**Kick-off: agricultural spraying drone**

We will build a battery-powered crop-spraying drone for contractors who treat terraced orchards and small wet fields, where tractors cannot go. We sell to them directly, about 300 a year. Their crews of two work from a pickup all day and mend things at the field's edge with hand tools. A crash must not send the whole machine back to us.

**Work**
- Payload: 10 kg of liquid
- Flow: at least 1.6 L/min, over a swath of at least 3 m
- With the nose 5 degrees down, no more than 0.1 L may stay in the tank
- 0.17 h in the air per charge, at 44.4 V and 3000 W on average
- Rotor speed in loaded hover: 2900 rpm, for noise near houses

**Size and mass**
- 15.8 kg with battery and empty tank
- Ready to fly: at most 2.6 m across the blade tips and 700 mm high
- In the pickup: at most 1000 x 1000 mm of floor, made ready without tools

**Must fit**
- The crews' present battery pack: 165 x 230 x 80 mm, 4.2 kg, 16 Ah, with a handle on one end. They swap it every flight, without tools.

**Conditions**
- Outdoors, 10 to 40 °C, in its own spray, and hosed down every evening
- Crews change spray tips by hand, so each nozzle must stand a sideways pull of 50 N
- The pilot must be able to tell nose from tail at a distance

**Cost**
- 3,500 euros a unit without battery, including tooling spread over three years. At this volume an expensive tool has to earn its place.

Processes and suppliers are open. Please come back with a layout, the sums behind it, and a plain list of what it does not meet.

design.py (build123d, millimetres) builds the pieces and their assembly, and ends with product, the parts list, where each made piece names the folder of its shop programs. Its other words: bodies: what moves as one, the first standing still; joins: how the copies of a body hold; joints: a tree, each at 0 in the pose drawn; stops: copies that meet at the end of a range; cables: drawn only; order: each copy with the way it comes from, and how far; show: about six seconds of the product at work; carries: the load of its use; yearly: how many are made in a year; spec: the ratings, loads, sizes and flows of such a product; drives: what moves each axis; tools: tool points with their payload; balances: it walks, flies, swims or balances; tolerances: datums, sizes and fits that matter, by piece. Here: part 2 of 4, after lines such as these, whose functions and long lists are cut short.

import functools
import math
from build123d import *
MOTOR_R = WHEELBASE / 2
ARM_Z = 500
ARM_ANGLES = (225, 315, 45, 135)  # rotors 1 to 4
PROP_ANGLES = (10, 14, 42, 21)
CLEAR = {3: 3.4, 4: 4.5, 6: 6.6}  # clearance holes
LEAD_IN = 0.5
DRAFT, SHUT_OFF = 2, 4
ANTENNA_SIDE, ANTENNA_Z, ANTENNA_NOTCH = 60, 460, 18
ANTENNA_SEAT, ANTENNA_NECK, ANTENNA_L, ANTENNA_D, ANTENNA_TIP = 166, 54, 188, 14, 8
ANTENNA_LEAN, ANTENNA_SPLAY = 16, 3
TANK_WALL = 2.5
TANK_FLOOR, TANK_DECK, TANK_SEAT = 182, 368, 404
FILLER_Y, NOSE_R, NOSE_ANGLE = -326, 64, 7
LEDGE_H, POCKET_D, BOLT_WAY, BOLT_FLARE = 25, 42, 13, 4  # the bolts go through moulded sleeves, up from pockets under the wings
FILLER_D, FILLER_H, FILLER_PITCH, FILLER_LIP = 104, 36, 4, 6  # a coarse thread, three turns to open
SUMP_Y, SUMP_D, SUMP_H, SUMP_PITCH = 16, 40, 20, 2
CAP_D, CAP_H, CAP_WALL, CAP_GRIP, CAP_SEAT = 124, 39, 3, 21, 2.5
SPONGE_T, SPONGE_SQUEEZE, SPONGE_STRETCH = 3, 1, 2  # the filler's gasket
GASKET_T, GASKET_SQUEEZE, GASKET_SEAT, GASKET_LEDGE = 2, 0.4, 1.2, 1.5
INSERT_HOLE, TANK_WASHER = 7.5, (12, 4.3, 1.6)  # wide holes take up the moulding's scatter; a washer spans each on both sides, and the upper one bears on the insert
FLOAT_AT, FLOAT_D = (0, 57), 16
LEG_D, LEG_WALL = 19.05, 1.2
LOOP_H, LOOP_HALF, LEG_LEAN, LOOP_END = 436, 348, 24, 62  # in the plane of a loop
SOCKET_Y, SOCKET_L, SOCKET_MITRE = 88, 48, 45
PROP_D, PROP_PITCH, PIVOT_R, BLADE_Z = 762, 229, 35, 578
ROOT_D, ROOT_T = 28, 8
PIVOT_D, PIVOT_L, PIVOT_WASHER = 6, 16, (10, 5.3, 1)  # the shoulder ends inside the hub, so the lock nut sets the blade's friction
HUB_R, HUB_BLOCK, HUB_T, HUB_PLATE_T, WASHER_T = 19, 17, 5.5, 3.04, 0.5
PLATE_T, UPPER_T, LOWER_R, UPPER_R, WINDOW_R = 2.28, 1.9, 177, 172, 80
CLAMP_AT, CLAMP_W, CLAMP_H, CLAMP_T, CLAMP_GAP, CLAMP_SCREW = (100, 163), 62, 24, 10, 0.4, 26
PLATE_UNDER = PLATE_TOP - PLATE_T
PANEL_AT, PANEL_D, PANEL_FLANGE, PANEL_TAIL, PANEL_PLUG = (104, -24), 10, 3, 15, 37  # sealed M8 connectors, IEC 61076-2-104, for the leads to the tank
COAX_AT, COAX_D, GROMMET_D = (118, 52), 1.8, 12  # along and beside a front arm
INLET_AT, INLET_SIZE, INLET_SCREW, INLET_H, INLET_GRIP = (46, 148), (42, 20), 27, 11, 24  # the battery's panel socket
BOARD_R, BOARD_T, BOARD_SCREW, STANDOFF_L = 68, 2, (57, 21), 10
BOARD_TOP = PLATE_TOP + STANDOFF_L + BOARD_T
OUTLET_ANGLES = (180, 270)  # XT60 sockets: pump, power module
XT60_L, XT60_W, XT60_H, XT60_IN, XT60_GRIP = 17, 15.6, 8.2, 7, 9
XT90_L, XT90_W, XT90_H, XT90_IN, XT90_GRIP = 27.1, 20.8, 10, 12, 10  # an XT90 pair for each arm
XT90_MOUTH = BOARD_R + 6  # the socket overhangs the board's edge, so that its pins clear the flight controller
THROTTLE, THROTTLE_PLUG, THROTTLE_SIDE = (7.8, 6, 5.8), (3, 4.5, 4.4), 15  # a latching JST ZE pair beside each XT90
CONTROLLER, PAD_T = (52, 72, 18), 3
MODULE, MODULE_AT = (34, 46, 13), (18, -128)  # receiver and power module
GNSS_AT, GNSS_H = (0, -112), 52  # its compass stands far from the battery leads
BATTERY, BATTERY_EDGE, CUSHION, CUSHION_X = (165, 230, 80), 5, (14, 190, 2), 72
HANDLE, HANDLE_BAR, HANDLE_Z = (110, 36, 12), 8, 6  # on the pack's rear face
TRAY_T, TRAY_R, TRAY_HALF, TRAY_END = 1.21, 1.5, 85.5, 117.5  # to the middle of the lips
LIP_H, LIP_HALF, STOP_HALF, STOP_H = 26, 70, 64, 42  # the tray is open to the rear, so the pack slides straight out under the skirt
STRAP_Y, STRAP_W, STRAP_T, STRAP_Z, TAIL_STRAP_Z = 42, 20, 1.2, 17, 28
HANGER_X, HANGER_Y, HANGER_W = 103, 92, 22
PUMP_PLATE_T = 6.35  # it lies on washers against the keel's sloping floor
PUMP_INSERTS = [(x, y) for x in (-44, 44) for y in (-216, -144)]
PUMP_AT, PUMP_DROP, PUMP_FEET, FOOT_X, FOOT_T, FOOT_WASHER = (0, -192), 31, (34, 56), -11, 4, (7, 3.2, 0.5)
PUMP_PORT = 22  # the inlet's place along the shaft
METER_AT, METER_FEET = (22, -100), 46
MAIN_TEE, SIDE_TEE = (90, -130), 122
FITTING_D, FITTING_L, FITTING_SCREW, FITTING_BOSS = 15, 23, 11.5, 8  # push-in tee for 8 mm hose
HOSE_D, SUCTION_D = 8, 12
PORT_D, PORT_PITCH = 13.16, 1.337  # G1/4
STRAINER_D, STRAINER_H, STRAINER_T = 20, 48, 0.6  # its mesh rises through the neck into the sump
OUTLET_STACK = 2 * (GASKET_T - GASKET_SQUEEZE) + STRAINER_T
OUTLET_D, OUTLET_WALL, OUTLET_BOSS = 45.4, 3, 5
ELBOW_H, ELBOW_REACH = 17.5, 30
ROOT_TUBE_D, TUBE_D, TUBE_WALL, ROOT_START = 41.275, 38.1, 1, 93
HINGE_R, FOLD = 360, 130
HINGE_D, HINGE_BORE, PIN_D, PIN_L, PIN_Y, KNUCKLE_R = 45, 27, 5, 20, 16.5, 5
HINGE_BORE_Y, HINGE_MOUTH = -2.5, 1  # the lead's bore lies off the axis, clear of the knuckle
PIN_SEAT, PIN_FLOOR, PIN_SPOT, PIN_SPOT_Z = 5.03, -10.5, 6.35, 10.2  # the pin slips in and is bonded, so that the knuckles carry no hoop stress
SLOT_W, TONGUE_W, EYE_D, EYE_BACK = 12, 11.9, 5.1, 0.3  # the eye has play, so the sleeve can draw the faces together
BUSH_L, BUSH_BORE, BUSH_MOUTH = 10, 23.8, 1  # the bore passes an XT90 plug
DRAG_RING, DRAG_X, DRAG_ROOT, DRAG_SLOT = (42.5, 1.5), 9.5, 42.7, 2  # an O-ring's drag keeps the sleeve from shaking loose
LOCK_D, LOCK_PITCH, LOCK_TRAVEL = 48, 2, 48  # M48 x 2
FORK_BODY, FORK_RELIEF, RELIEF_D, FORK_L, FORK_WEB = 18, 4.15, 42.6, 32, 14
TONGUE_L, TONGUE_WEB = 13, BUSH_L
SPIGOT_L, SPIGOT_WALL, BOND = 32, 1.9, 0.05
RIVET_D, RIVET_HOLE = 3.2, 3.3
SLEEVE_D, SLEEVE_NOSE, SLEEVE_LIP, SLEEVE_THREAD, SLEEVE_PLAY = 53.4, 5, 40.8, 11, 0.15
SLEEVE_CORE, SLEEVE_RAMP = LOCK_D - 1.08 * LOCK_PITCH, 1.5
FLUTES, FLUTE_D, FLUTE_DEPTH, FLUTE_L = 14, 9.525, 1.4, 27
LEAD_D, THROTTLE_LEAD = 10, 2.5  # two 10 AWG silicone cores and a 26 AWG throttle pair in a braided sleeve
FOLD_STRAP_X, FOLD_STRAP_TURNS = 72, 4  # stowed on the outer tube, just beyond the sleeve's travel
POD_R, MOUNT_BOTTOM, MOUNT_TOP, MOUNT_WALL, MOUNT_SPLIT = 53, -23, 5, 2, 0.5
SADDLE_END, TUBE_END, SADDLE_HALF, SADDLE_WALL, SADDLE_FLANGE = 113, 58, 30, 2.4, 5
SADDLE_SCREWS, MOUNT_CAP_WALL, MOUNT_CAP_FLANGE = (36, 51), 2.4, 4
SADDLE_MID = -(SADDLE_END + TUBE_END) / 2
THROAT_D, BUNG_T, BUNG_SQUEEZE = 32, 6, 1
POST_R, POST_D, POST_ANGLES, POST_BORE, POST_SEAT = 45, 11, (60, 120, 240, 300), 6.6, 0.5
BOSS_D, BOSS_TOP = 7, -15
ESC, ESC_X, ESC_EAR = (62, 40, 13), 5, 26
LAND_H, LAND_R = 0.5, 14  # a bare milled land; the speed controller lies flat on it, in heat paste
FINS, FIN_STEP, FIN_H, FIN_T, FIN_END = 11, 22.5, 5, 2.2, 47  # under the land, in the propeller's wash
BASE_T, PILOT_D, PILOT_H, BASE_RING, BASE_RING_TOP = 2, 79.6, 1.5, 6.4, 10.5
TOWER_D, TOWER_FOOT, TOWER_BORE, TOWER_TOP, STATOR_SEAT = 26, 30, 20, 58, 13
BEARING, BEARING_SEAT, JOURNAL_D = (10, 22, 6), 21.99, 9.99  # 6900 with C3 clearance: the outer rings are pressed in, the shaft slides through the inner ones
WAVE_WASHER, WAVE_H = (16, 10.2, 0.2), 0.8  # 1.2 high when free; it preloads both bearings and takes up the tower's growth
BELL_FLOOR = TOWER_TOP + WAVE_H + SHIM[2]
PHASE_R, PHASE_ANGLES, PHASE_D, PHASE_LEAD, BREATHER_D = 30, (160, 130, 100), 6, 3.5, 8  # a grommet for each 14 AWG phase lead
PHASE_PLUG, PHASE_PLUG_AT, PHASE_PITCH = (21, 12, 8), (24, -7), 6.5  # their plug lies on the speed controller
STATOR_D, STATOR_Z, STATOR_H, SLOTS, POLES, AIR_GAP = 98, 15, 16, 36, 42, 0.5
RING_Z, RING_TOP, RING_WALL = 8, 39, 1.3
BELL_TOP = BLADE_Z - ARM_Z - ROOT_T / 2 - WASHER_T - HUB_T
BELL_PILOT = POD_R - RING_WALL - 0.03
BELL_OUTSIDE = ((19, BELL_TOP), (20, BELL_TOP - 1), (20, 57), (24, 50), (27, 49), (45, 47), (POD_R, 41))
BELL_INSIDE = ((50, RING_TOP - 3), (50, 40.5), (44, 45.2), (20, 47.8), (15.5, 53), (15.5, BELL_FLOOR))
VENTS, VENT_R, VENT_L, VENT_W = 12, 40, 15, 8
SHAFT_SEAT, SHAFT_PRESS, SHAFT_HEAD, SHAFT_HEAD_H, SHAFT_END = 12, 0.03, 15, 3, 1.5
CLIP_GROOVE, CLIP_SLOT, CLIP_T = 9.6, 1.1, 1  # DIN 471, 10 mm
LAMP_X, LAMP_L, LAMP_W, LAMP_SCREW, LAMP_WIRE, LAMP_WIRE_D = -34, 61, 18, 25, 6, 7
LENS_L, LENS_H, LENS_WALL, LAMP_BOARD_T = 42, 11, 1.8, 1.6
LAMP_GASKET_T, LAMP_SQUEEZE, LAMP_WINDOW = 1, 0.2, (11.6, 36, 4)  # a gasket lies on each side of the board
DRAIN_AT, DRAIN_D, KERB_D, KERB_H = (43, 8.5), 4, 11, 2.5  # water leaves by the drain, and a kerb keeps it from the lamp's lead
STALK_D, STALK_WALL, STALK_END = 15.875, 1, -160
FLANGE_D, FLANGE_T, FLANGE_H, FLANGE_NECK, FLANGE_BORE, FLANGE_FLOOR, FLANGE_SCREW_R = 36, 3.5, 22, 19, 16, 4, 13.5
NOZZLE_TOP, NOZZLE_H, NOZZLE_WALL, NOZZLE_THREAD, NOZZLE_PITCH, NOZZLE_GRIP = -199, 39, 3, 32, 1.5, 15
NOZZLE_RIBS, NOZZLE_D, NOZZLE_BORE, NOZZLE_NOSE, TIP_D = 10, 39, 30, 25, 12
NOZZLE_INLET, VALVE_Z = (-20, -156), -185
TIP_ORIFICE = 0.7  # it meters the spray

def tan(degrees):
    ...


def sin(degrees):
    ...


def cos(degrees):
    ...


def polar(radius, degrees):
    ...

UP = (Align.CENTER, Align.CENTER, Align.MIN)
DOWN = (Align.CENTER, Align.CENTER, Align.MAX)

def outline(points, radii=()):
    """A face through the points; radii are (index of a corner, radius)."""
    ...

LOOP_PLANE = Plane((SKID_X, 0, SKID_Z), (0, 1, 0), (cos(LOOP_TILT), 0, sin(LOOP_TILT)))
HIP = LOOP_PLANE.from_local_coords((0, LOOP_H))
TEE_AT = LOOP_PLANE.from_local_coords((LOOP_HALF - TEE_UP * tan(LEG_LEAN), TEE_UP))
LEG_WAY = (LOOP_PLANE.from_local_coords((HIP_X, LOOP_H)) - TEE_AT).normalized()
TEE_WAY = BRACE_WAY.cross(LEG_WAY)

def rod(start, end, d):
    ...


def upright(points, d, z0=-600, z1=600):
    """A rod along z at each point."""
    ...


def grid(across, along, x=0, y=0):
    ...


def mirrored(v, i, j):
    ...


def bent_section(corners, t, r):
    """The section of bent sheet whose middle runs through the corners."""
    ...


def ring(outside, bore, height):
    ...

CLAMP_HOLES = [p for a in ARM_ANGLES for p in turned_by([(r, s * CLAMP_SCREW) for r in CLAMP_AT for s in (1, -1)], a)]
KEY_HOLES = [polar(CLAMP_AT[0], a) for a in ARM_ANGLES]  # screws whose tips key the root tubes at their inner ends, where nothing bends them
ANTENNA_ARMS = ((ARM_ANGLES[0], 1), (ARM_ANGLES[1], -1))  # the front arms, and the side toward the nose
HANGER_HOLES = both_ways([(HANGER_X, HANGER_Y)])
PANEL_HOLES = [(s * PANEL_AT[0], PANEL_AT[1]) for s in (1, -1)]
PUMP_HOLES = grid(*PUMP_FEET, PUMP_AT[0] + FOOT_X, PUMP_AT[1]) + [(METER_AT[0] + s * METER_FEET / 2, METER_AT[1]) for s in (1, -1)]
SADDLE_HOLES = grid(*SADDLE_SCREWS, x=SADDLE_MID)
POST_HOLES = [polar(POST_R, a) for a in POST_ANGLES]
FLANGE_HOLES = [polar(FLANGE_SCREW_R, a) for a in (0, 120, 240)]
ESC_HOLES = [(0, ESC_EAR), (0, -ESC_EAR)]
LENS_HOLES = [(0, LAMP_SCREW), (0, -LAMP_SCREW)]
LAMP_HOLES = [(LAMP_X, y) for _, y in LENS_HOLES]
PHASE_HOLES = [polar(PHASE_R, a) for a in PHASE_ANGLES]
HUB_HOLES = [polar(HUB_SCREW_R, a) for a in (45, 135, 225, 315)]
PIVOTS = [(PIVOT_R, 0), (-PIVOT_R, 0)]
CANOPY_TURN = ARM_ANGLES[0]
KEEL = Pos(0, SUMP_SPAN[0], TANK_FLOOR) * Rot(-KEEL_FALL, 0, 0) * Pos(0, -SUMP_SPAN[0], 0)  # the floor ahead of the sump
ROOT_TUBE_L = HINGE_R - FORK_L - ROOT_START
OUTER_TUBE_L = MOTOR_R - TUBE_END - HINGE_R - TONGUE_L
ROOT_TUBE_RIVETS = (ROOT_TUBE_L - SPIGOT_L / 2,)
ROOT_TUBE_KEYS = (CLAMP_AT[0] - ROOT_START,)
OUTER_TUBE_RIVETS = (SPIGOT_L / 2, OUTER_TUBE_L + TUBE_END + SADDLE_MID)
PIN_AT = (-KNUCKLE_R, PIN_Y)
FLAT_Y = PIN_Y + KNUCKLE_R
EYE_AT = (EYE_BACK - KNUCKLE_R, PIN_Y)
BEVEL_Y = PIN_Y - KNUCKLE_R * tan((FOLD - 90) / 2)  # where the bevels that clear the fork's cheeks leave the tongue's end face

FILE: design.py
def slot_floor(y):
    """A point of the fork's slanted slot floor, on which the tongue's flat stops when the arm is folded."""
    return PIN_AT[0] - (KNUCKLE_R - (y - PIN_Y) * cos(FOLD)) / sin(FOLD), y


def arm_tube(d, length, rivets, keys=()):
    with BuildPart() as part:
        with BuildSketch(Plane.YZ):
            Circle(d / 2)
            Circle(d / 2 - TUBE_WALL, mode=Mode.SUBTRACT)
        extrude(amount=length)
        add(upright([(x, 0) for x in rivets], RIVET_HOLE, 0) + upright([(x, 0) for x in keys], CLEAR[3], z1=0), mode=Mode.SUBTRACT)
    return part.part


def make_root_tube():
    return arm_tube(ROOT_TUBE_D, ROOT_TUBE_L, ROOT_TUBE_RIVETS, ROOT_TUBE_KEYS)


def make_outer_tube():
    return arm_tube(TUBE_D, OUTER_TUBE_L, OUTER_TUBE_RIVETS)


def spigot_r(tube):
    return tube / 2 - TUBE_WALL - BOND


def make_hinge_fork():
    r, spigot, end, thread = HINGE_D / 2, spigot_r(ROOT_TUBE_D), -FORK_L - SPIGOT_L, -FORK_BODY - FORK_RELIEF
    section = outline([(0, 0), (0, r - LEAD_IN), (-LEAD_IN, r), (-FORK_BODY, r), (-FORK_BODY, RELIEF_D / 2), (thread, RELIEF_D / 2), (thread, r),
                       (thread - LOCK_D / 2 + r, LOCK_D / 2), (-FORK_L, LOCK_D / 2), (-FORK_L, spigot), (end + LEAD_IN, spigot), (end, spigot - LEAD_IN),
                       (end, spigot - SPIGOT_WALL), (-FORK_WEB, spigot - SPIGOT_WALL), (-FORK_WEB, 0)])
    corner = outline([(0, 0), (0, FLAT_Y), (-FORK_BODY - 1, FLAT_Y), (-FORK_BODY - 1, 30), (5, 30), (5, 0)], [(1, KNUCKLE_R)])
    with BuildPart() as part:
        revolve(Plane.XZ * section, Axis.X)
        add(rod((0, HINGE_BORE_Y, 0), (-FORK_WEB, HINGE_BORE_Y, 0), HINGE_BORE), mode=Mode.SUBTRACT)
        chamfer(part.faces().sort_by(Axis.X)[-1].inner_wires().edges(), HINGE_MOUTH)
        extrude(corner, r, both=True, mode=Mode.SUBTRACT)  # the other half rolls round this corner
        extrude(outline([slot_floor(0), (5, 30), slot_floor(30)]), SLOT_W / 2, both=True, mode=Mode.SUBTRACT)
        for d, floor in ((RIVET_HOLE, -r), (PIN_SEAT, PIN_FLOOR), (PIN_SPOT, PIN_SPOT_Z)):  # a punch's way in, the pin's seat, a spot face
            add(upright([PIN_AT], d, floor), mode=Mode.SUBTRACT)
        with Locations((*PIN_AT, PIN_FLOOR)):
            Cone(0, PIN_SEAT / 2, PIN_SEAT / 2 * tan(20), align=DOWN, mode=Mode.SUBTRACT)
        add(upright([(end + SPIGOT_L / 2, 0)], RIVET_HOLE, 0), mode=Mode.SUBTRACT)
    return part.part


def make_hinge_tongue():
    r, spigot, end = HINGE_D / 2, spigot_r(TUBE_D), TONGUE_L + SPIGOT_L
    groove = [(DRAG_X + s * DRAG_SLOT / 2, d / 2) for s, d in ((-1, HINGE_D), (-1, DRAG_ROOT), (1, DRAG_ROOT), (1, HINGE_D))]
    section = outline([(0, 0), (0, r), *groove, (TONGUE_L - 0.3, r), (TONGUE_L, r - 0.3), (TONGUE_L, spigot), (end - LEAD_IN, spigot), (end, spigot - LEAD_IN),
                       (end, spigot - SPIGOT_WALL), (TONGUE_WEB, spigot - SPIGOT_WALL), (TONGUE_WEB, 0)])
    bevel = outline([(0, BEVEL_Y), (12, BEVEL_Y + 12 * tan(180 - FOLD)), (-1, 30), (-1, BEVEL_Y)])
    with BuildPart() as part:
        revolve(Plane.XZ * section, Axis.X)
        add(rod((0, HINGE_BORE_Y, 0), (TONGUE_WEB, HINGE_BORE_Y, 0), HINGE_BORE), mode=Mode.SUBTRACT)
        split(bisect_by=Plane((0, FLAT_Y, 0), z_dir=(0, -1, 0)))
        for s in (1, -1):
            extrude(Plane.XY.offset(s * TONGUE_W / 2) * bevel, r, dir=(0, 0, s), mode=Mode.SUBTRACT)
        with BuildSketch():
            with Locations(EYE_AT):
                Circle(KNUCKLE_R)
                Rectangle(KNUCKLE_R + 1, 2 * KNUCKLE_R, align=(Align.MIN, Align.CENTER))
            with Locations(PIN_AT):
                Circle(EYE_D / 2, mode=Mode.SUBTRACT)
        extrude(amount=TONGUE_W / 2, both=True)
        add(rod((-r, 0, 0), (end + 1, 0, 0), HINGE_D), mode=Mode.INTERSECT)
        add(upright([(end - SPIGOT_L / 2, 0)], RIVET_HOLE, 0), mode=Mode.SUBTRACT)
    return part.part


def make_lock_sleeve():
    r, bore, mouth, nose = SLEEVE_D / 2, (HINGE_D + SLEEVE_PLAY) / 2, -FORK_L, TONGUE_L + SLEEVE_NOSE
    relief = mouth + SLEEVE_THREAD
    section = outline([(mouth, LOCK_D / 2 + LEAD_IN), (mouth, r - LEAD_IN), (mouth + LEAD_IN, r), (TONGUE_L, r), (nose, r - 3), (nose, SLEEVE_LIP / 2), (TONGUE_L, SLEEVE_LIP / 2),
                       (TONGUE_L, bore), (relief + FORK_RELIEF + SLEEVE_RAMP, bore), (relief + FORK_RELIEF, SLEEVE_CORE / 2), (relief + FORK_RELIEF, LOCK_D / 2 + 0.2),
                       (relief, LOCK_D / 2 + 0.2), (relief, LOCK_D / 2), (mouth + LEAD_IN, LOCK_D / 2)])
    with BuildPart() as part:
        revolve(Plane.XZ * section, Axis.X)
        with BuildSketch(Plane.YZ.offset(nose)):
            with PolarLocations(r - FLUTE_DEPTH + FLUTE_D / 2, FLUTES):
                Circle(FLUTE_D / 2)
        extrude(amount=-FLUTE_L, mode=Mode.SUBTRACT)
    return part.part


def make_lead_bush():
    r, bore = HINGE_BORE / 2 - BOND, BUSH_BORE / 2
    with BuildPart() as part:
        revolve(Plane.XZ * outline([(r, 0), (r, BUSH_L), (bore + BUSH_MOUTH, BUSH_L), (bore, BUSH_L - 2 * BUSH_MOUTH), (bore, 2 * BUSH_MOUTH), (bore + BUSH_MOUTH, 0)]))
    return part.part


def bung(tube):
    """It shuts a tube's end and grips the lead there."""
    # A knife slit lets it off the lead, whose plug then passes through the hinge; the slit is pressed shut and not drawn
    return ring(tube - 2 * TUBE_WALL + BUNG_SQUEEZE, LEAD_D - BUNG_SQUEEZE / 2, BUNG_T)


def make_root_bung():
    return bung(ROOT_TUBE_D)


def make_tube_bung():
    return bung(TUBE_D)


# ---- Motor pod

MOUNT_FLOOR = MOUNT_BOTTOM + MOUNT_WALL
LAND_TOP, MOUNT_FOOT = MOUNT_FLOOR + LAND_H, MOUNT_BOTTOM - FIN_H


def mount_form(top):
    """The mount's outside as cast; the die parts at the saddle's flanges."""
    lean = tan(1.5)
    cup = outline([(0, MOUNT_BOTTOM), (POD_R + (MOUNT_BOTTOM + MOUNT_SPLIT) * lean, MOUNT_BOTTOM), (POD_R, -MOUNT_SPLIT), (POD_R - (top + MOUNT_SPLIT) * lean, top), (0, top)], [(1, 2.5)])
    with BuildPart() as saddle:
        add(rod((-SADDLE_END - 1, 0, 0), (-30, 0, 0), TUBE_D + 2 * SADDLE_WALL))
        with Locations((SADDLE_MID, 0, 0)):
            Box(100, 100, MOUNT_SPLIT + SADDLE_FLANGE, align=DOWN)
        with BuildSketch(Plane.XY.offset(-MOUNT_SPLIT)):
            with Locations((-SADDLE_END / 2, 0)):
                RectangleRounded(SADDLE_END, 2 * SADDLE_HALF, 4)
        extrude(amount=-30, taper=SHUT_OFF, mode=Mode.INTERSECT)
    with BuildPart() as fin:
        with BuildSketch(Plane.XY.offset(MOUNT_BOTTOM)):
            with Locations(((FIN_END + FLANGE_D / 2 - 1) / 2, 0)):
                SlotCenterToCenter(FIN_END - FLANGE_D / 2 + 1, FIN_T)
        extrude(amount=-FIN_H, taper=SHUT_OFF)
    rim, taper = FLANGE_D / 2, FIN_H * tan(SHUT_OFF)
    with BuildPart() as part:
        revolve(Plane.XZ * cup)
        add(saddle.part)
        revolve(Plane.XZ * outline([(rim + taper, MOUNT_BOTTOM), (rim, MOUNT_FOOT), (rim - FIN_T, MOUNT_FOOT), (rim - FIN_T - taper, MOUNT_BOTTOM)]))  # the stalk's seat
        with PolarLocations(0, FINS, -FIN_STEP * (FINS // 2), FIN_STEP * FINS):
            add(fin.part)
        with Locations([(*p, MOUNT_FOOT) for p in FLANGE_HOLES + ESC_HOLES]):
            Cone(BOSS_D / 2 - taper, BOSS_D / 2, FIN_H, align=UP)
    return part.part


def mount_casting(stock):
    """stock: what is left on the rim and the land for milling."""
    lean, inner = tan(DRAFT), POD_R - MOUNT_WALL
    room = outline([(0, MOUNT_FLOOR), (inner + (MOUNT_FLOOR - MOUNT_TOP) * lean, MOUNT_FLOOR), (inner + 2 * lean, MOUNT_TOP + 2), (0, MOUNT_TOP + 2)], [(1, 1)])
    with BuildPart() as seat:
        add(rod((-SADDLE_END - 1, 0, 0), (-TUBE_END + 3, 0, 0), TUBE_D))
        split(bisect_by=Plane((-TUBE_END, 0, -TUBE_D / 2), z_dir=(-1, 0, lean)))  # the shoulder that stops the tube
        with BuildSketch(Plane.YZ.offset(-42)):  # the lead's way into the cup, open to the top
            Circle(THROAT_D / 2)
            Trapezoid(THROAT_D, 10, 90 + DRAFT, align=(Align.CENTER, Align.MIN))
        extrude(amount=42 - TUBE_END - 1)
    with BuildPart() as post:
        with BuildSketch(Plane.XY.offset(MOUNT_FLOOR - 1)):
            with Locations((POST_R + 5, 0)):
                SlotCenterToCenter(10, POST_D + 2 * (MOUNT_TOP - MOUNT_FLOOR + 1) * lean)
        extrude(amount=30, taper=DRAFT)
    with BuildPart() as hollow:
        revolve(Plane.XZ * room)
        add([Rot(0, 0, a) * post.part for a in POST_ANGLES], mode=Mode.SUBTRACT)
        with Locations([(*p, BOSS_TOP) for p in LAMP_HOLES]):
            Cone(BOSS_D / 2 + 7 * tan(4), BOSS_D / 2, 7, align=DOWN, mode=Mode.SUBTRACT)
        with Locations((LAMP_X, LAMP_WIRE, MOUNT_FLOOR + KERB_H)):
            Cone(KERB_D / 2 + 7 * tan(4), KERB_D / 2, 7, align=DOWN, mode=Mode.SUBTRACT)
        with BuildSketch(Plane((ESC_X, 0, LAND_TOP + stock))):
            RectangleRounded(ESC[0], ESC[0], LAND_R)
        extrude(amount=-2, mode=Mode.SUBTRACT)
    with BuildPart() as part:
        add(mount_form(MOUNT_TOP + stock))
        add([hollow.part, seat.part], mode=Mode.SUBTRACT)
        with Locations([(*p, POST_SEAT) for p in POST_HOLES]):
            Cone(POST_BORE / 2 + 25 * lean, POST_BORE / 2, 25, align=DOWN, mode=Mode.SUBTRACT)  # cored wells for the motor screws
    return part.part


def make_motor_mount():
    with BuildPart() as part:
        add(mount_casting(0))
        add(upright([(0, 0)], PILOT_D, MOUNT_TOP - PILOT_H - 0.5), mode=Mode.SUBTRACT)
        add(upright(POST_HOLES, CLEAR[3]) + upright([(LAMP_X, LAMP_WIRE)], LAMP_WIRE_D) + upright([DRAIN_AT], DRAIN_D), mode=Mode.SUBTRACT)
        add(upright(SADDLE_HOLES + FLANGE_HOLES + ESC_HOLES + LAMP_HOLES, 3), mode=Mode.SUBTRACT)
    return part.part


def mount_cap_section():
    with BuildSketch(mode=Mode.PRIVATE) as sketch:
        Circle(TUBE_D / 2 + MOUNT_CAP_WALL)
        Rectangle(2 * SADDLE_HALF, 2 * (MOUNT_SPLIT + MOUNT_CAP_FLANGE))
        Circle(TUBE_D / 2, mode=Mode.SUBTRACT)
        with Locations((0, MOUNT_SPLIT)):
            Rectangle(100, 50, align=(Align.CENTER, Align.MIN), mode=Mode.INTERSECT)
        fillet(sketch.vertices(), 0.8)
    return sketch.sketch


def make_mount_cap():
    with BuildPart() as part:
        extrude(Plane.YZ * mount_cap_section(), (SADDLE_END - TUBE_END) / 2, both=True)
        add(upright(grid(*SADDLE_SCREWS), CLEAR[3]) + upright([(0, 0)], RIVET_HOLE), mode=Mode.SUBTRACT)
    return part.part


def make_motor_base():
    seat, top, pilot, lip = BEARING_SEAT / 2, MOUNT_TOP + BASE_T, PILOT_D / 2 - 0.05, MOUNT_TOP - PILOT_H
    inner, outer, rise = POST_R - BASE_RING / 2, POST_R + BASE_RING / 2, BASE_RING_TOP
    section = outline([(seat + 0.3, MOUNT_TOP), (pilot - 2, MOUNT_TOP), (pilot - 2, lip), (pilot - 0.4, lip), (pilot, lip + 0.4), (pilot, MOUNT_TOP), (POD_R, MOUNT_TOP), (POD_R, top),
                       (outer, top), (outer, rise), (inner, rise), (inner, top), (TOWER_FOOT / 2, top), (TOWER_FOOT / 2, STATOR_SEAT), (TOWER_D / 2, STATOR_SEAT),
                       (TOWER_D / 2, TOWER_TOP - LEAD_IN), (TOWER_D / 2 - LEAD_IN, TOWER_TOP), (seat + 0.3, TOWER_TOP), (seat, TOWER_TOP - 0.3), (seat, TOWER_TOP - BEARING[2]),
                       (TOWER_BORE / 2, TOWER_TOP - BEARING[2]), (TOWER_BORE / 2, MOUNT_TOP + BEARING[2]), (seat, MOUNT_TOP + BEARING[2]), (seat, MOUNT_TOP + 0.3)])
    with BuildPart() as part:
        revolve(Plane.YZ * section)
        add(upright(POST_HOLES, 3) + upright(PHASE_HOLES, PHASE_D) + upright([(0, -PHASE_R)], BREATHER_D), mode=Mode.SUBTRACT)
    return part.part


def make_motor_bell():
    bore = SHAFT_SEAT / 2
    section = outline([(bore, BELL_TOP - LEAD_IN), (bore + LEAD_IN, BELL_TOP), *BELL_OUTSIDE, (POD_R, RING_TOP), (BELL_PILOT, RING_TOP), (BELL_PILOT, RING_TOP - 2.6),
                       (BELL_PILOT - 0.4, RING_TOP - 3), *BELL_INSIDE, (bore, BELL_FLOOR)])
    with BuildPart() as part:
        revolve(Plane.XZ * section)
        with BuildSketch():
            with PolarLocations(VENT_R, VENTS, 180 / VENTS):
                SlotOverall(VENT_L, VENT_W)
        extrude(amount=BELL_TOP, mode=Mode.SUBTRACT)
        add(upright(HUB_HOLES, 3), mode=Mode.SUBTRACT)
    return part.part


def make_motor_shaft():
    r, seat, head, top = JOURNAL_D / 2, (SHAFT_SEAT + SHAFT_PRESS) / 2, SHAFT_HEAD / 2 - 0.02, BELL_TOP + SHAFT_HEAD_H
    groove, shoulder = MOUNT_TOP - CLIP_T, BELL_FLOOR
    section = outline([(0, SHAFT_END), (r - LEAD_IN, SHAFT_END), (r, SHAFT_END + LEAD_IN), (r, groove), (CLIP_GROOVE / 2, groove), (CLIP_GROOVE / 2, groove + CLIP_SLOT), (r, groove + CLIP_SLOT),
                       (r, shoulder), (seat - 0.15, shoulder), (seat, shoulder + LEAD_IN), (seat, BELL_TOP), (head, BELL_TOP), (head, top - LEAD_IN), (head - LEAD_IN, top), (0, top)])
    with BuildPart() as part:
        revolve(Plane.XZ * section)
    return part.part


HUB_H = HUB_T + ROOT_T + 2 * WASHER_T


def hub_outline():
    slope = math.degrees(math.asin((HUB_R - ROOT_D / 2) / PIVOT_R))
    x, y = HUB_R / sin(slope), HUB_R / cos(slope)
    return outline([(x, 0), (0, y), (-x, 0), (0, -y)], enumerate([ROOT_D / 2, HUB_R] * 2))


def make_propeller_hub():
    with BuildPart() as part:
        extrude(hub_outline(), HUB_T)
        Cylinder(HUB_BLOCK, HUB_H, align=UP)
        add(upright([(0, 0)], SHAFT_HEAD) + upright(HUB_HOLES, CLEAR[3]) + upright(PIVOTS, PIVOT_D), mode=Mode.SUBTRACT)
    return part.part


def make_hub_plate():
    with BuildPart() as part:
        extrude(hub_outline(), HUB_PLATE_T)
        add(upright([(0, 0)], 12) + upright(HUB_HOLES, CLEAR[3]) + upright(PIVOTS, PIVOT_D + 0.1), mode=Mode.SUBTRACT)
    return part.part


def lamp_plate(thickness):
    with BuildPart() as part:
        with BuildSketch():
            SlotOverall(LAMP_L, LAMP_W, rotation=90)
            with Locations(LENS_HOLES):
                Circle(1.6, mode=Mode.SUBTRACT)
        extrude(amount=thickness)
    return part.part


def make_lamp_board():
    return lamp_plate(LAMP_BOARD_T)


def make_lamp_gasket():
    with BuildPart() as part:
        add(lamp_plate(LAMP_GASKET_T))
        with BuildSketch():
            RectangleRounded(*LAMP_WINDOW)
        extrude(amount=LAMP_GASKET_T, mode=Mode.SUBTRACT)
    return part.part


def lens_dome(inset):
    with BuildPart() as part:
        with BuildSketch():
            RectangleRounded(LAMP_W - 0.6 - 2 * inset, LENS_L - 2 * inset, 6 - inset)
        extrude(amount=LENS_H - inset, taper=5)
        fillet(part.edges().group_by(Axis.Z)[-1], 4 - inset)
    return part.part


def make_lamp_lens():
    with BuildPart() as part:
        add([lamp_plate(LENS_WALL), lens_dome(0)])
        add(lens_dome(LENS_WALL), mode=Mode.SUBTRACT)
    return part.part


def make_stalk_flange():
    r, bore = FLANGE_NECK / 2, FLANGE_BORE / 2
    section = outline([(6, 0), (FLANGE_D / 2, 0), (FLANGE_D / 2, FLANGE_T), (r, FLANGE_T), (r, FLANGE_H - 0.4), (r - 0.4, FLANGE_H), (bore + 0.4, FLANGE_H),
                       (bore, FLANGE_H - 0.4), (bore, FLANGE_FLOOR), (6, FLANGE_FLOOR)])
    with BuildPart() as part:
        revolve(Plane.YZ * section)
        add(upright(FLANGE_HOLES, CLEAR[3]), mode=Mode.SUBTRACT)
    return part.part


STALK_L = MOUNT_FOOT - FLANGE_FLOOR - LEAD_IN - STALK_END


def make_nozzle_stalk():
    return ring(STALK_D, STALK_D - 2 * STALK_WALL, STALK_L)


def nozzle_cap_form():
    """The cap's outside; its mouth is on z = 0 and its nose points up."""
    r = NOZZLE_BORE / 2 + NOZZLE_WALL
    with BuildPart() as rib:
        Cone(2.2, 1.4, 26, align=UP)
        fillet(rib.edges().sort_by(Axis.Z)[-1], 1)
    with BuildPart() as part:
        revolve(Plane.XZ * outline([(0, 0), (r + 0.3, 0), (r - 0.3, 28), (NOZZLE_NOSE / 2, NOZZLE_H), (0, NOZZLE_H)], [(2, 6), (3, 3)]))
        with PolarLocations(NOZZLE_D / 2 - 2.2, NOZZLE_RIBS):
            add(rib.part)
    return part.part


def make_nozzle_cap():
    r, floor = NOZZLE_BORE / 2, NOZZLE_H - NOZZLE_WALL
    room = outline([(0, 0), (NOZZLE_THREAD / 2, 0), (NOZZLE_THREAD / 2, NOZZLE_GRIP), (r, NOZZLE_GRIP), (r - 0.4, 27.4), (NOZZLE_NOSE / 2 - 1.7, floor),
                    (TIP_D / 2 + 0.2, floor), (TIP_D / 2 + 0.1, NOZZLE_H), (0, NOZZLE_H)], [(4, 4), (5, 1)])
    with BuildPart() as part:
        add(nozzle_cap_form())
        revolve(Plane.XZ * room, mode=Mode.SUBTRACT)
    return part.part


# ---- Bought units

def lathed(points):
    """A bought part that is round about z, from its half section."""
    with BuildPart() as part:
        revolve(Plane.XZ * outline(points))
    return part.part


@functools.cache
def make_stator_core():
    with BuildPart() as part:
        with BuildSketch(Plane.XY.offset(STATOR_Z)):
            Circle(STATOR_D / 2)
            slot = outline([(36, -1.5), (47.5, -2.5), (47.8, -0.9), (50, -0.9), (50, 0.9), (47.8, 0.9), (47.5, 2.5), (36, 1.5)])
            with PolarLocations(0, SLOTS):
                add(slot, mode=Mode.SUBTRACT)
            with PolarLocations(24, 6, 30):
                Circle(8, mode=Mode.SUBTRACT)
        extrude(amount=STATOR_H)
        add(upright([(0, 0)], TOWER_FOOT, STATOR_SEAT, STATOR_Z))
        add(upright([(0, 0)], TOWER_D + 0.06), mode=Mode.SUBTRACT)
        chamfer(part.edges().group_by(Axis.Z)[0].sort_by(SortBy.LENGTH)[0], LEAD_IN)
    return part.part


def make_stator_winding():
    with BuildPart() as coil:
        with BuildSketch(Plane.YZ.offset(36.5)):
            with Locations((0, STATOR_Z + STATOR_H / 2)):
                Rectangle(6, STATOR_H + 5)
                Rectangle(3.5, STATOR_H, mode=Mode.SUBTRACT)
        extrude(amount=10.5)
    with BuildPart() as part:
        add(Pos(0, 0, STATOR_Z - 3.2) * ring(76, 2 * PHASE_R - 6, 2))  # the phases' links
        with PolarLocations(0, SLOTS, 180 / SLOTS):
            add(coil.part)
    return part.part


def make_magnet_ring():
    with BuildPart() as part:
        add(Pos(0, 0, RING_Z) * ring(2 * POD_R, 2 * (POD_R - RING_WALL), RING_TOP - RING_Z))
        with BuildSketch(Plane.XY.offset(STATOR_Z)):
            with PolarLocations(STATOR_D / 2 + AIR_GAP, POLES):
                Rectangle(2.5, 6, align=(Align.MIN, Align.CENTER))
        extrude(amount=STATOR_H)
    return part.part


def make_bearing_outer():
    r, w = BEARING[1] / 2, BEARING[2]
    return lathed([(6.95, 0.3), (9.3, 0.3), (9.3, 0), (r - 0.3, 0), (r, 0.3), (r, w - 0.3), (r - 0.3, w), (9.3, w), (9.3, w - 0.3), (6.95, w - 0.3)])


def make_bearing_inner():
    r, w = BEARING[0] / 2, BEARING[2]
    return lathed([(r, 0.3), (r + 0.3, 0), (6.9, 0), (6.9, w), (r + 0.3, w), (r, w - 0.3)])


def make_circlip():
    inner = CLIP_GROOVE / 2
    with BuildPart() as part:
        with BuildSketch():
            with Locations((0, 0.36)):
                Circle(inner + 1.44)
            with Locations((0, -5.5)):
                RectangleRounded(8.4, 4.2, 1)
            Circle(inner, mode=Mode.SUBTRACT)
            Rectangle(2.4, 10, align=(Align.CENTER, Align.MAX), mode=Mode.SUBTRACT)
            with Locations((-2.7, -6), (2.7, -6)):
                Circle(0.75, mode=Mode.SUBTRACT)
        extrude(amount=CLIP_T)
    return part.part


def make_wave_washer():
    outside, bore, t = WAVE_WASHER
    wave = (WAVE_H - t) / 2
    rims = [Edge.make_spline([(*polar(d / 2, a), wave + wave * cos(3 * a)) for a in range(0, 360, 10)], periodic=True) for d in (bore, outside)]
    with BuildPart() as part:
        extrude(Face.make_surface_from_curves(*rims), t, dir=(0, 0, 1))
    return part.part


def cased(size, sockets=()):
    """An electronic unit's case standing on z = 0, with a mated plug at each (x, end), end 1 or -1 along y."""
    with BuildPart() as part:
        with BuildSketch():
            RectangleRounded(*size[:2], 4)
        extrude(amount=size[2])
        chamfer(part.edges().group_by(Axis.Z)[-1], 1)
        for x, end in sockets:
            with Locations((x, end * size[1] / 2, size[2] - 5)):
                Box(8, 8, 4.5)
    return part.part


PHASE_SOCKET = Pos(*PHASE_PLUG_AT, ESC[2] + PHASE_PLUG[2] / 2) * Rot(-90, 0, 0)  # its mouth, from the speed controller's base
LAMP_PLUG = Pos(ESC_X - ESC[0] / 2, 13, 9)

def make_speed_controller():
    width, length, height = PHASE_PLUG
    with BuildPart() as part:
        add(Pos(ESC_X, 0) * cased(ESC))
        with BuildSketch():
            SlotCenterToCenter(2 * ESC_EAR, 9, rotation=90)
        extrude(amount=2)
        with Locations(PHASE_SOCKET):
            Box(width, height, length, align=DOWN)
        extrude(PHASE_SOCKET * keyed(width - 1.6, height - 1.6), XT60_IN, dir=(0, -1, 0), mode=Mode.SUBTRACT)
        with Locations(LAMP_PLUG):  # the lamp's two-pole plug, mated
            Box(6, 5, 4)
        add(upright(ESC_HOLES, CLEAR[3]), mode=Mode.SUBTRACT)
    return part.part


def make_phase_plug():
    width, length, height = PHASE_PLUG
    with BuildPart() as part:
        extrude(keyed(width - 1.56, height - 1.56), XT60_IN - 0.3, dir=(0, 0, -1))
        extrude(keyed(width, height - 0.4), length, dir=(0, 0, 1))
    return part.part


def make_flight_controller():
    return cased(CONTROLLER, [(-17, -1), (-6, -1), (6, -1), (17, -1), (-17, 1), (17, 1)])


def make_receiver():
    return cased(MODULE, [(0, 1)])


def make_power_module():
    return cased(MODULE, [(8, 1)])


def make_gnss_unit():
    return lathed([(0, 0), (17, 0), (17, 2), (6, 5), (4, 5), (4, GNSS_H - 17), (27, GNSS_H - 15), (27, GNSS_H - 4), (22, GNSS_H), (0, GNSS_H)])


def make_antenna():
    # The stud passes through its bracket along -x; the whip hangs from a knuckle
    with BuildPart() as part:
        add([rod((-9, 0, 0), (0, 0, 0), 6), rod((0, 0, 0), (ANTENNA_NECK, 0, 0), 10)])
        with Locations(Pos(ANTENNA_NECK, 0, 0) * Rot(0, -ANTENNA_LEAN, 0) * Pos(0, 0, 12)):
            Cone(ANTENNA_TIP / 2, ANTENNA_D / 2, ANTENNA_L + 12, align=DOWN)
        fillet(part.faces().filter_by(GeomType.PLANE).filter_by(lambda f: abs(f.normal_at().Z) > 0.5).edges(), 3)
    return part.part


def keyed(width, height):
    """The section of a power plug: two corners are cut, so that it goes in one way only."""
    w, h = width / 2, height / 2
    return outline([(-w, -h), (w - 2, -h), (w, 2 - h), (w, h - 2), (w - 2, h), (-w, h)])


def power_socket(length, width, height, depth):
    # Its mouth is on x = 0, and it lies on the board
    with BuildPart() as part:
        Box(length, width, height, align=(Align.MAX, Align.CENTER, Align.MIN))
        extrude(Pos(0, 0, height / 2) * (Plane.YZ * keyed(width - 1.6, height - 1.6)), depth, dir=(-1, 0, 0), mode=Mode.SUBTRACT)
    return part.part


def power_plug(grip, width, height, depth):
    with BuildPart() as part:
        extrude(Plane.YZ * keyed(width - 1.56, height - 1.56), depth - 0.3, dir=(-1, 0, 0))
        extrude(Plane.YZ * keyed(width, height), grip, dir=(1, 0, 0))
    return part.part


def make_xt60_socket():
    return power_socket(XT60_L, XT60_W, XT60_H, XT60_IN)


def make_xt60_plug():
    return power_plug(XT60_GRIP, XT60_W, XT60_H, XT60_IN)


def make_xt90_socket():
    return power_socket(XT90_L, XT90_W, XT90_H, XT90_IN)


def make_xt90_plug():
    return power_plug(XT90_GRIP, XT90_W, XT90_H, XT90_IN)


def make_throttle_plug():
    # The header's mouth is on x = 0, with the plug latched in it
    with BuildPart() as part:
        Box(*THROTTLE, align=(Align.MAX, Align.CENTER, Align.CENTER))
        Box(*THROTTLE_PLUG, align=(Align.MIN, Align.CENTER, Align.CENTER))
    return part.part


def make_battery_socket():
    # Its flange lies on the plate, its mouth looks down
    with BuildPart() as part:
        with BuildSketch():
            RectangleRounded(*INLET_SIZE, 1.5)
        extrude(amount=INLET_H, both=True)
        with BuildSketch():
            SlotCenterToCenter(2 * INLET_SCREW, INLET_SIZE[1] + 2)
        extrude(amount=4)
        extrude(Pos(0, 0, -INLET_H) * keyed(INLET_SIZE[0] - 2, INLET_SIZE[1] - 2), 10, dir=(0, 0, 1), mode=Mode.SUBTRACT)
        add(upright([(INLET_SCREW, 0), (-INLET_SCREW, 0)], 3), mode=Mode.SUBTRACT)
    return part.part


def make_battery_plug():
    with BuildPart() as part:
        extrude(keyed(INLET_SIZE[0] - 1.96, INLET_SIZE[1] - 1.96), 9.7, dir=(0, 0, 1))
        extrude(keyed(*INLET_SIZE), INLET_GRIP, dir=(0, 0, -1))
    return part.part


def make_signal_plug():
    with BuildPart() as part:
        Box(5.8, 15, 7, align=UP)
        Box(4.2, 13.4, 10, align=UP)
    return part.part


def make_panel_socket():
    # Its flange lies on z = 0, on a sealing ring
    r = PANEL_D / 2
    return lathed([(0, -4), (4, -4), (4, PANEL_FLANGE), (6.5, PANEL_FLANGE), (6.5, 0), (r, 0), (r, 3 - PANEL_TAIL), (3, 3 - PANEL_TAIL), (3, -PANEL_TAIL), (0, -PANEL_TAIL)])


def make_panel_plug():
    return lathed([(0, -6.3), (4, -6.3), (4, 0), (6.25, 0), (6.25, PANEL_PLUG - 10), (4.5, PANEL_PLUG), (0, PANEL_PLUG)])


def make_battery():
    width, reach, height = HANDLE
    with BuildPart() as handle:
        with BuildSketch(Plane((0, BATTERY[1] / 2, HANDLE_Z))):
            RectangleRounded(width, 2 * reach, 2 * HANDLE_BAR)
            RectangleRounded(width - 2 * HANDLE_BAR, 2 * (reach - HANDLE_BAR), HANDLE_BAR, mode=Mode.SUBTRACT)
        extrude(amount=height)
    with BuildPart() as part:
        Box(*BATTERY, align=UP)
        fillet(part.edges(), BATTERY_EDGE)
        add(handle.part)
    return part.part


def make_battery_strap():
    # Over the pack, out through a slot in each lip, and back onto itself
    x, top, low = BATTERY[0] / 2 + STRAP_T / 2, TRAY_T + CUSHION[2] + BATTERY[2] + STRAP_T / 2, STRAP_Z + 2 - STRAP_T / 2
    back = TRAY_HALF + TRAY_T / 2 + STRAP_T
    half = [(x + STRAP_T + 0.05, 66), (x + STRAP_T + 0.05, 44), (back, LIP_H + 2), (back, low), (x, low), (x, top)]
    with BuildPart() as part:
        with BuildSketch(Plane.XZ):
            with BuildLine() as path:
                Polyline(*half, *[(-u, v) for u, v in half[::-1]])
                fillet(path.vertices().group_by(Axis.Y)[-1], BATTERY_EDGE + STRAP_T / 2)
                fillet(path.vertices().filter_by(lambda v: v.Y < 50), STRAP_T)
            trace(line_width=STRAP_T)
        extrude(amount=STRAP_W / 2, both=True)
    return part.part


def make_tail_strap():
    # Behind the pack, from a sewn eye round one rear hanger to a hook-and-loop eye round the other
    eye, bend, back = (HANGER_W + STRAP_T) / 2, BATTERY_EDGE + STRAP_T / 2, (BATTERY[1] + STRAP_T) / 2
    across, along = HANGER_X - BATTERY[0] / 2 + BATTERY_EDGE, BATTERY[1] / 2 - BATTERY_EDGE - HANGER_Y
    angle = math.degrees(math.atan2(across, along) + math.asin((eye - bend) / math.hypot(across, along)))
    x, y = HANGER_X + (eye + 0.1) * cos(angle), HANGER_Y + (eye + 0.1) * sin(angle)
    corner = x - (back - y) * tan(angle)
    with BuildPart() as part:
        with BuildSketch():
            add(bent_section([(x, y), (corner, back), (-corner, back), (-x, y)], STRAP_T, BATTERY_EDGE))
            with Locations((HANGER_X, HANGER_Y), (-HANGER_X, HANGER_Y)):
                Circle(HANGER_W / 2 + STRAP_T)
                Circle(HANGER_W / 2, mode=Mode.SUBTRACT)
        extrude(amount=STRAP_W, dir=(0, 0, 1))
    return part.part


def make_fold_strap():
    # Its first turn is a sewn eye that stays on the outer tube. Unwound, it goes round the root tube and back onto itself, and holds the folded arm on its stop
    r = TUBE_D / 2 + FOLD_STRAP_TURNS * STRAP_T
    with BuildPart() as part:
        add(ring(2 * r, TUBE_D, STRAP_W))
        with Locations((0, r - STRAP_T / 2 + 0.1, 0)):  # its pull tab
            Box(15, STRAP_T, STRAP_W, align=(Align.MIN, Align.CENTER, Align.MIN))
    return part.part


def make_pump():
    # Its foot is on z = 0 and it hangs below; the shaft lies along x
    z = -PUMP_DROP
    with BuildPart() as part:
        with BuildSketch(Plane.YZ.offset(-30)):
            with Locations((0, z + 3)):
                RectangleRounded(46, 52, 8)
        extrude(amount=68)
        with BuildSketch():
            with Locations((FOOT_X, 0)):
                RectangleRounded(PUMP_FEET[0] + 10, PUMP_FEET[1] + 10, 5)
        extrude(amount=-FOOT_T)
        add(rod((-78, 0, z), (-30, 0, z), 43))
        fillet(part.edges().sort_by(Axis.X)[0], 4)
        add([rod((PUMP_PORT, 0, z), (PUMP_PORT, 44, z), 19), rod((38, 0, z), (56, 0, z), FITTING_D)])
        add([rod((38, y, z + v), (40, y, z + v), 5.5) for y, v in grid(33, 33)])
        add([rod((-74, 0, z), (-34, 0, z), 36), rod((-76, 0, z), (4, 0, z), 6.06), rod((-14, 0, z), (-2, 0, z), 24), rod((-8, 0, z), (-8, 0, z - 30), 4)], mode=Mode.SUBTRACT)
        add([rod((PUMP_PORT, 26, z), (PUMP_PORT, 44, z), SUCTION_D + 0.2), rod((PUMP_PORT, -5, z), (PUMP_PORT, 26, z), 8),
             rod((PUMP_PORT, 0, z), (42, 0, z), 6), rod((42, 0, z), (56, 0, z), HOSE_D + 0.2)], mode=Mode.SUBTRACT)
        add(upright(grid(*PUMP_FEET, FOOT_X), CLEAR[3]), mode=Mode.SUBTRACT)
    return part.part


def make_pump_rotor():
    with BuildPart() as part:
        add([rod((-75.95, 0, 0), (3.95, 0, 0), 6), rod((-68, 0, 0), (-42, 0, 0), 35), rod((-12, 1.5, 0), (-4, 1.5, 0), 19)])  # shaft, magnets, eccentric
    return part.part


def make_flowmeter():
    z = -PUMP_DROP
    with BuildPart() as part:
        with BuildSketch():
            SlotCenterToCenter(METER_FEET, 11)
        extrude(amount=-FOOT_T)
        add([rod((0, 0, 0), (0, 0, z - 12), 36), rod((0, -36, z), (0, 36, z), 19)])
        add([rod((0, -36, z), (0, 36, z), 8), *(rod((0, s * 20, z), (0, s * 36, z), SUCTION_D + 0.2) for s in (1, -1))], mode=Mode.SUBTRACT)
        add(upright([(METER_FEET / 2, 0), (-METER_FEET / 2, 0)], CLEAR[3]), mode=Mode.SUBTRACT)
    return part.part


def make_hose_tee():
    # It lies under z = 0; the run is along x, the branch along y
    z, ends = -FITTING_D / 2, ((1, 0), (-1, 0), (0, 1))
    with BuildPart() as part:
        add([rod((-FITTING_L, 0, z), (FITTING_L, 0, z), FITTING_D - 0.4), rod((0, 0, z), (0, FITTING_L, z), FITTING_D - 1)])
        Box(FITTING_SCREW + 4, FITTING_SCREW + 4, FITTING_BOSS, align=(Align.MIN, Align.MIN, Align.MAX))
        add([rod((-10, 0, z), (10, 0, z), 6.4), rod((0, 0, z), (0, 10, z), 6)], mode=Mode.SUBTRACT)
        add([rod((9 * x, 9 * y, z), (FITTING_L * x, FITTING_L * y, z), HOSE_D + 0.2) for x, y in ends], mode=Mode.SUBTRACT)
        add(upright([(FITTING_SCREW, FITTING_SCREW)], CLEAR[3]), mode=Mode.SUBTRACT)
    return part.part


def make_outlet_elbow():
    # The O-ring under its hexagon and the collets and seals of all push-in fittings are not drawn
    with BuildPart() as part:
        with BuildSketch():
            RegularPolygon(8, 6, major_radius=False)
        extrude(amount=5.5)
        add([rod((0, 0, -7), (0, 0, 0), PORT_D), rod((0, 0, 5.5), (0, 0, ELBOW_H + 11), 21), rod((0, 0, ELBOW_H), (ELBOW_REACH - 3, 0, ELBOW_H), 20),
             rod((0, 0, ELBOW_H), (ELBOW_REACH, 0, ELBOW_H), 16)])
        add([rod((0, 0, -7), (0, 0, ELBOW_H + 5), 8.4), rod((0, 0, ELBOW_H), (10, 0, ELBOW_H), 8), rod((10, 0, ELBOW_H), (ELBOW_REACH, 0, ELBOW_H), SUCTION_D + 0.2)], mode=Mode.SUBTRACT)
    return part.part


def make_strainer():
    flange, r = SUMP_D / 2 - GASKET_LEDGE - 0.3, STRAINER_D / 2
    with BuildPart() as part:
        add(lathed([(r - STRAINER_T, 0), (flange, 0), (flange, STRAINER_T), (r, STRAINER_T), (r, STRAINER_H), (0, STRAINER_H), (0, STRAINER_H - STRAINER_T), (r - STRAINER_T, STRAINER_H - STRAINER_T)]))
        with Locations((0, 0, STRAINER_H / 2)):
            with PolarLocations(r, 8):
                Box(3, 5, STRAINER_H - 6, mode=Mode.SUBTRACT)  # panels of mesh
    return part.part


def make_float_switch():
    r = FLOAT_D / 2
    return lathed([(0, -10), (6, -10), (6, -4), (r + 4, -4), (r + 4, 0), (r + 0.3, 0), (r + 0.3, TANK_WALL + 0.2), (r + 1, TANK_WALL + 0.2), (r - 0.5, 6), (3, 7), (3, 12), (r - 0.5, 12), (r - 0.5, 28), (3, 28), (3, 36), (0, 36)])


def make_vent_valve():
    return lathed([(0.75, -CAP_WALL - 2.5), (2.6, -CAP_WALL - 2.5), (3.7, -CAP_WALL), (3.25, -CAP_WALL), (3.25, 0), (7, 0), (6, 1.5), (0.75, 1.5)])


TIP_SEAT = NOZZLE_TOP - NOZZLE_H + NOZZLE_WALL


def make_nozzle_body():
    # The cap seals it by pressing the flanges of tip and filter on its nose; its anti-drip valve is drawn open
    x, top = NOZZLE_INLET
    nose, r = TIP_SEAT + 3.5, NOZZLE_THREAD / 2
    with BuildPart() as part:
        add(lathed([(0, nose), (9, nose), (12, NOZZLE_TOP - 12), (r, NOZZLE_TOP - 12), (r, NOZZLE_TOP + 2), (13, NOZZLE_TOP + 4), (13, STALK_END - 8), (10.5, STALK_END + 16), (0, STALK_END + 16)]))
        add([rod((0, 0, VALVE_Z), (-36, 0, VALVE_Z), 20), rod((x, 0, VALVE_Z), (x, 0, top), 14)])
        with BuildSketch(Plane.YZ.offset(-34)):  # the cap of the anti-drip diaphragm
            with Locations((0, VALVE_Z)):
                Circle(13)
                with PolarLocations(14.5, 8):
                    Circle(3, mode=Mode.SUBTRACT)
        extrude(amount=-13)
        add([rod((0, 0, STALK_END), (0, 0, 0), STALK_D + 0.1), rod((x, 0, top - 14), (x, 0, top), HOSE_D + 0.2), rod((x, 0, VALVE_Z), (x, 0, top), 5),
             rod((x - 5, 0, VALVE_Z), (0, 0, VALVE_Z), 6), rod((0, 0, nose), (0, 0, VALVE_Z + 5), 11)], mode=Mode.SUBTRACT)
    return part.part


def make_tip_filter():
    with BuildPart() as part:
        add(lathed([(3, 0), (7.5, 0), (7.5, 1.5), (4, 1.5), (4, 24), (0, 24), (0, 23), (3, 23)]))
        with Locations((0, 0, 12)):
            with PolarLocations(3.5, 4):
                Box(3, 3, 17, mode=Mode.SUBTRACT)  # panels of mesh
    return part.part


def make_spray_tip():
    r, orifice = TIP_D / 2, TIP_ORIFICE / 2
    with BuildPart() as part:
        add(lathed([(3, 2), (7.5, 2), (7.5, 0), (r, 0), (r, -5), (r - 2, -7.5), (orifice, -7.5), (orifice, -5), (3, -3)]))
        extrude(Plane.XZ * outline([(0, -5.5), (-1, -8), (1, -8)]), r, both=True, mode=Mode.SUBTRACT)  # the slit that spreads the fan
    return part.part


def cable_tie(tube, reach, end, tail=3):
    """A tie round a tube and what lies beside it: the last of that is a round of diameter end, reach along x from the tube's axis."""
    slope = math.degrees(math.asin((tube - end) / 2 / reach))
    with BuildPart() as part:
        with BuildSketch():
            for more, mode in ((1, Mode.ADD), (0, Mode.SUBTRACT)):
                (x0, y0), (x1, y1) = polar(tube / 2 + more, 90 - slope), polar(end / 2 + more, 90 - slope)
                Circle(tube / 2 + more, mode=mode)
                Polygon((x0, -y0), (reach + x1, -y1), (reach + x1, y1), (x0, y0), align=None, mode=mode)
                with Locations((reach, 0)):
                    Circle(end / 2 + more, mode=mode)
            with Locations((reach + end / 2 + 2.5, 0)):
                Rectangle(4, 5)
                Rectangle(1, tail, align=(Align.CENTER, Align.MIN))
        extrude(amount=2.4, both=True)
    return part.part


def grommet(hole, bore, panel):
    r, rim = hole / 2, hole / 2 + 2
    return lathed([(bore / 2, 1.5), (rim - 0.6, 1.5), (rim, 0), (r, 0), (r, -panel), (rim, -panel), (rim - 0.6, -panel - 1.5), (bore / 2, -panel - 1.5)])


def make_plate_grommet():
    # The lead pierces its skin
    return grommet(GROMMET_D, 8, PLATE_T) + Pos(0, 0, 0.9) * ring(GROMMET_D, COAX_D, 0.6)


def screw(d, length, head, key):
    """A socket screw; head is the head's half section."""
    with BuildPart() as part:
        add(lathed([(0, -length), (d / 2 - 0.35, -length), (d / 2, 0.35 - length), (d / 2, 0), *head, (0, head[-1][1])]))
        with BuildSketch(Plane.XY.offset(head[-1][1])):
            RegularPolygon(key / 2, 6, major_radius=False)
        extrude(amount=-0.55 * key, mode=Mode.SUBTRACT)
    return part.part


def cap_screw(d, length):
    r, key = {3: (2.75, 2.5), 4: (3.5, 3), 6: (5, 5)}[d]
    return screw(d, length, [(r, 0), (r, 0.9 * d), (r - 0.1 * d, d)], key)


def button_screw(d, length):
    r, key = {3: (2.85, 2), 4: (3.8, 2.5), 6: (5.25, 4)}[d]
    return screw(d, length, [(r, 0), (r, 0.08 * d), (0.84 * r, 0.3 * d), (0.42 * d, 0.55 * d)], key)


def make_blade_bolt():
    r = PIVOT_D / 2 - 0.015
    return screw(5, 9.5, [(r, 0), (r, PIVOT_L), (5, PIVOT_L), (5, PIVOT_L + 4.1), (4.6, PIVOT_L + 4.5)], 3)


def nut(d, flats, height, collar=0):
    with BuildPart() as part:
        with BuildSketch():
            RegularPolygon(flats / 2, 6, major_radius=False)
        extrude(amount=height)
        Cylinder(0.46 * flats, height + collar, align=UP)
        Cylinder(d / 2, height + collar, align=UP, mode=Mode.SUBTRACT)
    return part.part


def make_hinge_pin():
    r = PIN_D / 2
    return lathed([(0, 0), (r - 0.4, 0), (r, 0.4), (r, PIN_L - 0.4), (r - 0.4, PIN_L), (0, PIN_L)])


def make_drag_ring():
    with BuildPart() as part:
        Torus(sum(DRAG_RING) / 2, DRAG_RING[1] / 2)
    return part.part


def rivet(grip):
    r, back = RIVET_D / 2, -grip - 0.1
    return lathed([(0.9, 1.1), (2.2, 0.9), (3.25, 0.4), (3.25, 0), (r, 0), (r, back), (2.3, back - 0.2), (2.3, back - 1.6), (r, back - 3), (0.9, back - 3)])


# ---- Where the copies stand

FLIP, ALONG_X = Rot(180, 0, 0), Plane.YZ.location
ARMS = [Rot(0, 0, a) * Pos(0, 0, ARM_Z) for a in ARM_ANGLES]
HINGES = [arm * Pos(HINGE_R, 0, 0) for arm in ARMS]
PODS = [arm * Pos(MOTOR_R, 0, 0) for arm in ARMS]
ROTORS = [pod * Rot(0, 0, p - a) for pod, p, a in zip(PODS, PROP_ANGLES, ARM_ANGLES)]
BLADES = [rotor * Rot(0, 0, a) * Pos(PIVOT_R, 0, BLADE_Z - ARM_Z) for rotor in ROTORS for a in (0, 180)]
SIDES = [Rot(0, 0, a) for a in (0, 180)]
QUARTERS = [Rot(0, 0, a) for a in (0, 90, 180, 270)]
SIGNS = ((1, 1), (1, -1), (-1, -1), (-1, 1))
SOCKETS = [Pos(i * HIP.X, j * SOCKET_Y, HIP.Z) * Rot(0, 0, 90 - 90 * j) for i, j in SIGNS]
SOCKET_BOLTS = [Pos(i * HIP.X, j * SOCKET_Y, HIP.Z) * Rot(0, 90 * i, 0) for i, j in SIGNS]
ANTENNAS = [Rot(0, 0, a) * Pos(ANTENNA_SEAT, s * ANTENNA_SIDE, ANTENNA_Z) for a, s in ANTENNA_ARMS]
OUTLETS = [Rot(0, 0, a) * Pos(BOARD_R, 0, BOARD_TOP + XT60_H / 2) for a in OUTLET_ANGLES]
ARM_OUTLETS = [Rot(0, 0, a) * Pos(XT90_MOUTH, 0, BOARD_TOP + XT90_H / 2) for a in ARM_ANGLES]
THROTTLES = [Rot(0, 0, a) * Pos(BOARD_R, THROTTLE_SIDE * round(tan(a)), BOARD_TOP + THROTTLE[2] / 2) for a in ARM_ANGLES]  # on the side away from the board's screw
FILLER = Pos(0, FILLER_Y, TANK_SEAT + FILLER_H + SPONGE_T - SPONGE_SQUEEZE)
SUMP = Pos(0, SUMP_Y, TANK_FLOOR - SUMP_H - OUTLET_STACK)
ELBOW = SUMP * Pos(0, 0, -OUTLET_WALL - OUTLET_BOSS) * Rot(0, 0, -70) * FLIP
PUMP_SEAT = KEEL * Pos(0, 0, -TANK_WASHER[2] - PUMP_PLATE_T)
PUMP, METER = PUMP_SEAT * Pos(*PUMP_AT), PUMP_SEAT * Pos(*METER_AT)
PANEL_SOCKETS = [Pos(*p, PLATE_UNDER) * FLIP for p in PANEL_HOLES]
PANEL_PLUGS = [place * Pos(0, 0, PANEL_FLANGE) for place in PANEL_SOCKETS]
ESCS = [pod * Pos(0, 0, LAND_TOP) for pod in PODS]
HOSE_TEES = [side * Pos(SIDE_TEE, 0, PLATE_UNDER) * Rot(0, 0, -90) for side in SIDES] + [PUMP_SEAT * Pos(*MAIN_TEE) * Rot(0, 0, 180)]
LAMP = Pos(LAMP_X, 0, MOUNT_BOTTOM) * Rot(0, 180, 0)
UPPER_TOP = ARM_Z + CLAMP_H + UPPER_T
LEG_TIE_UP, HOSE_BESIDE, LEAD_BESIDE = 304, (LEG_D + HOSE_D) / 2 + 0.1, LEG_D / 2 + HOSE_D + 2.8


def on_front_leg(i, up):
    """A place on the front leg of side i, so far up its loop: z runs up the leg, x to its rear."""
    at = LOOP_PLANE.from_local_coords((LOOP_HALF - up * tan(LEG_LEAN), up))
    return Plane(mirrored(at, i, -1), mirrored(LOOP_PLANE.z_dir.cross(LEG_WAY), i, -1), mirrored(LEG_WAY, i, -1)).location


TEES = [Plane(mirrored(TEE_AT, i, j), mirrored(LEG_WAY, i, j) * -i * j, mirrored(TEE_WAY, i, j)).location for i, j in SIGNS]


def each(frames, *places):
    return [frame * place for frame in frames for place in places]


def at(points, z, turn=Rot(0, 0, 0)):
    return [Pos(x, y, z) * turn for x, y in points]


TANK_FIXINGS = each([PUMP_SEAT], *at(PUMP_INSERTS, 0, FLIP))
FOOT_FIXINGS = each([PUMP_SEAT], *at(PUMP_HOLES, -FOOT_T, FLIP))
LEDGES = at(HANGER_HOLES, TANK_DECK - LEDGE_H, FLIP)
PLACES = {
    "Lower plate": [Pos(0, 0, PLATE_UNDER)],
    "Upper plate": [Pos(0, 0, UPPER_TOP - UPPER_T)],
    "Arm saddle": each(ARMS, *(Pos(r, 0, 0) * ALONG_X * Rot(0, 0, 180) for r in CLAMP_AT)),
    "Arm cap": each(ARMS, *(Pos(r, 0, 0) * ALONG_X for r in CLAMP_AT)),
    "Saddle screw, thread lock": at(CLAMP_HOLES, PLATE_UNDER, FLIP),
    "Key screw, thread lock": at(KEY_HOLES, PLATE_UNDER, FLIP),
    "Clamp screw, thread lock": at(CLAMP_HOLES, UPPER_TOP),
    "Canopy": [Rot(0, 0, CANOPY_TURN)],
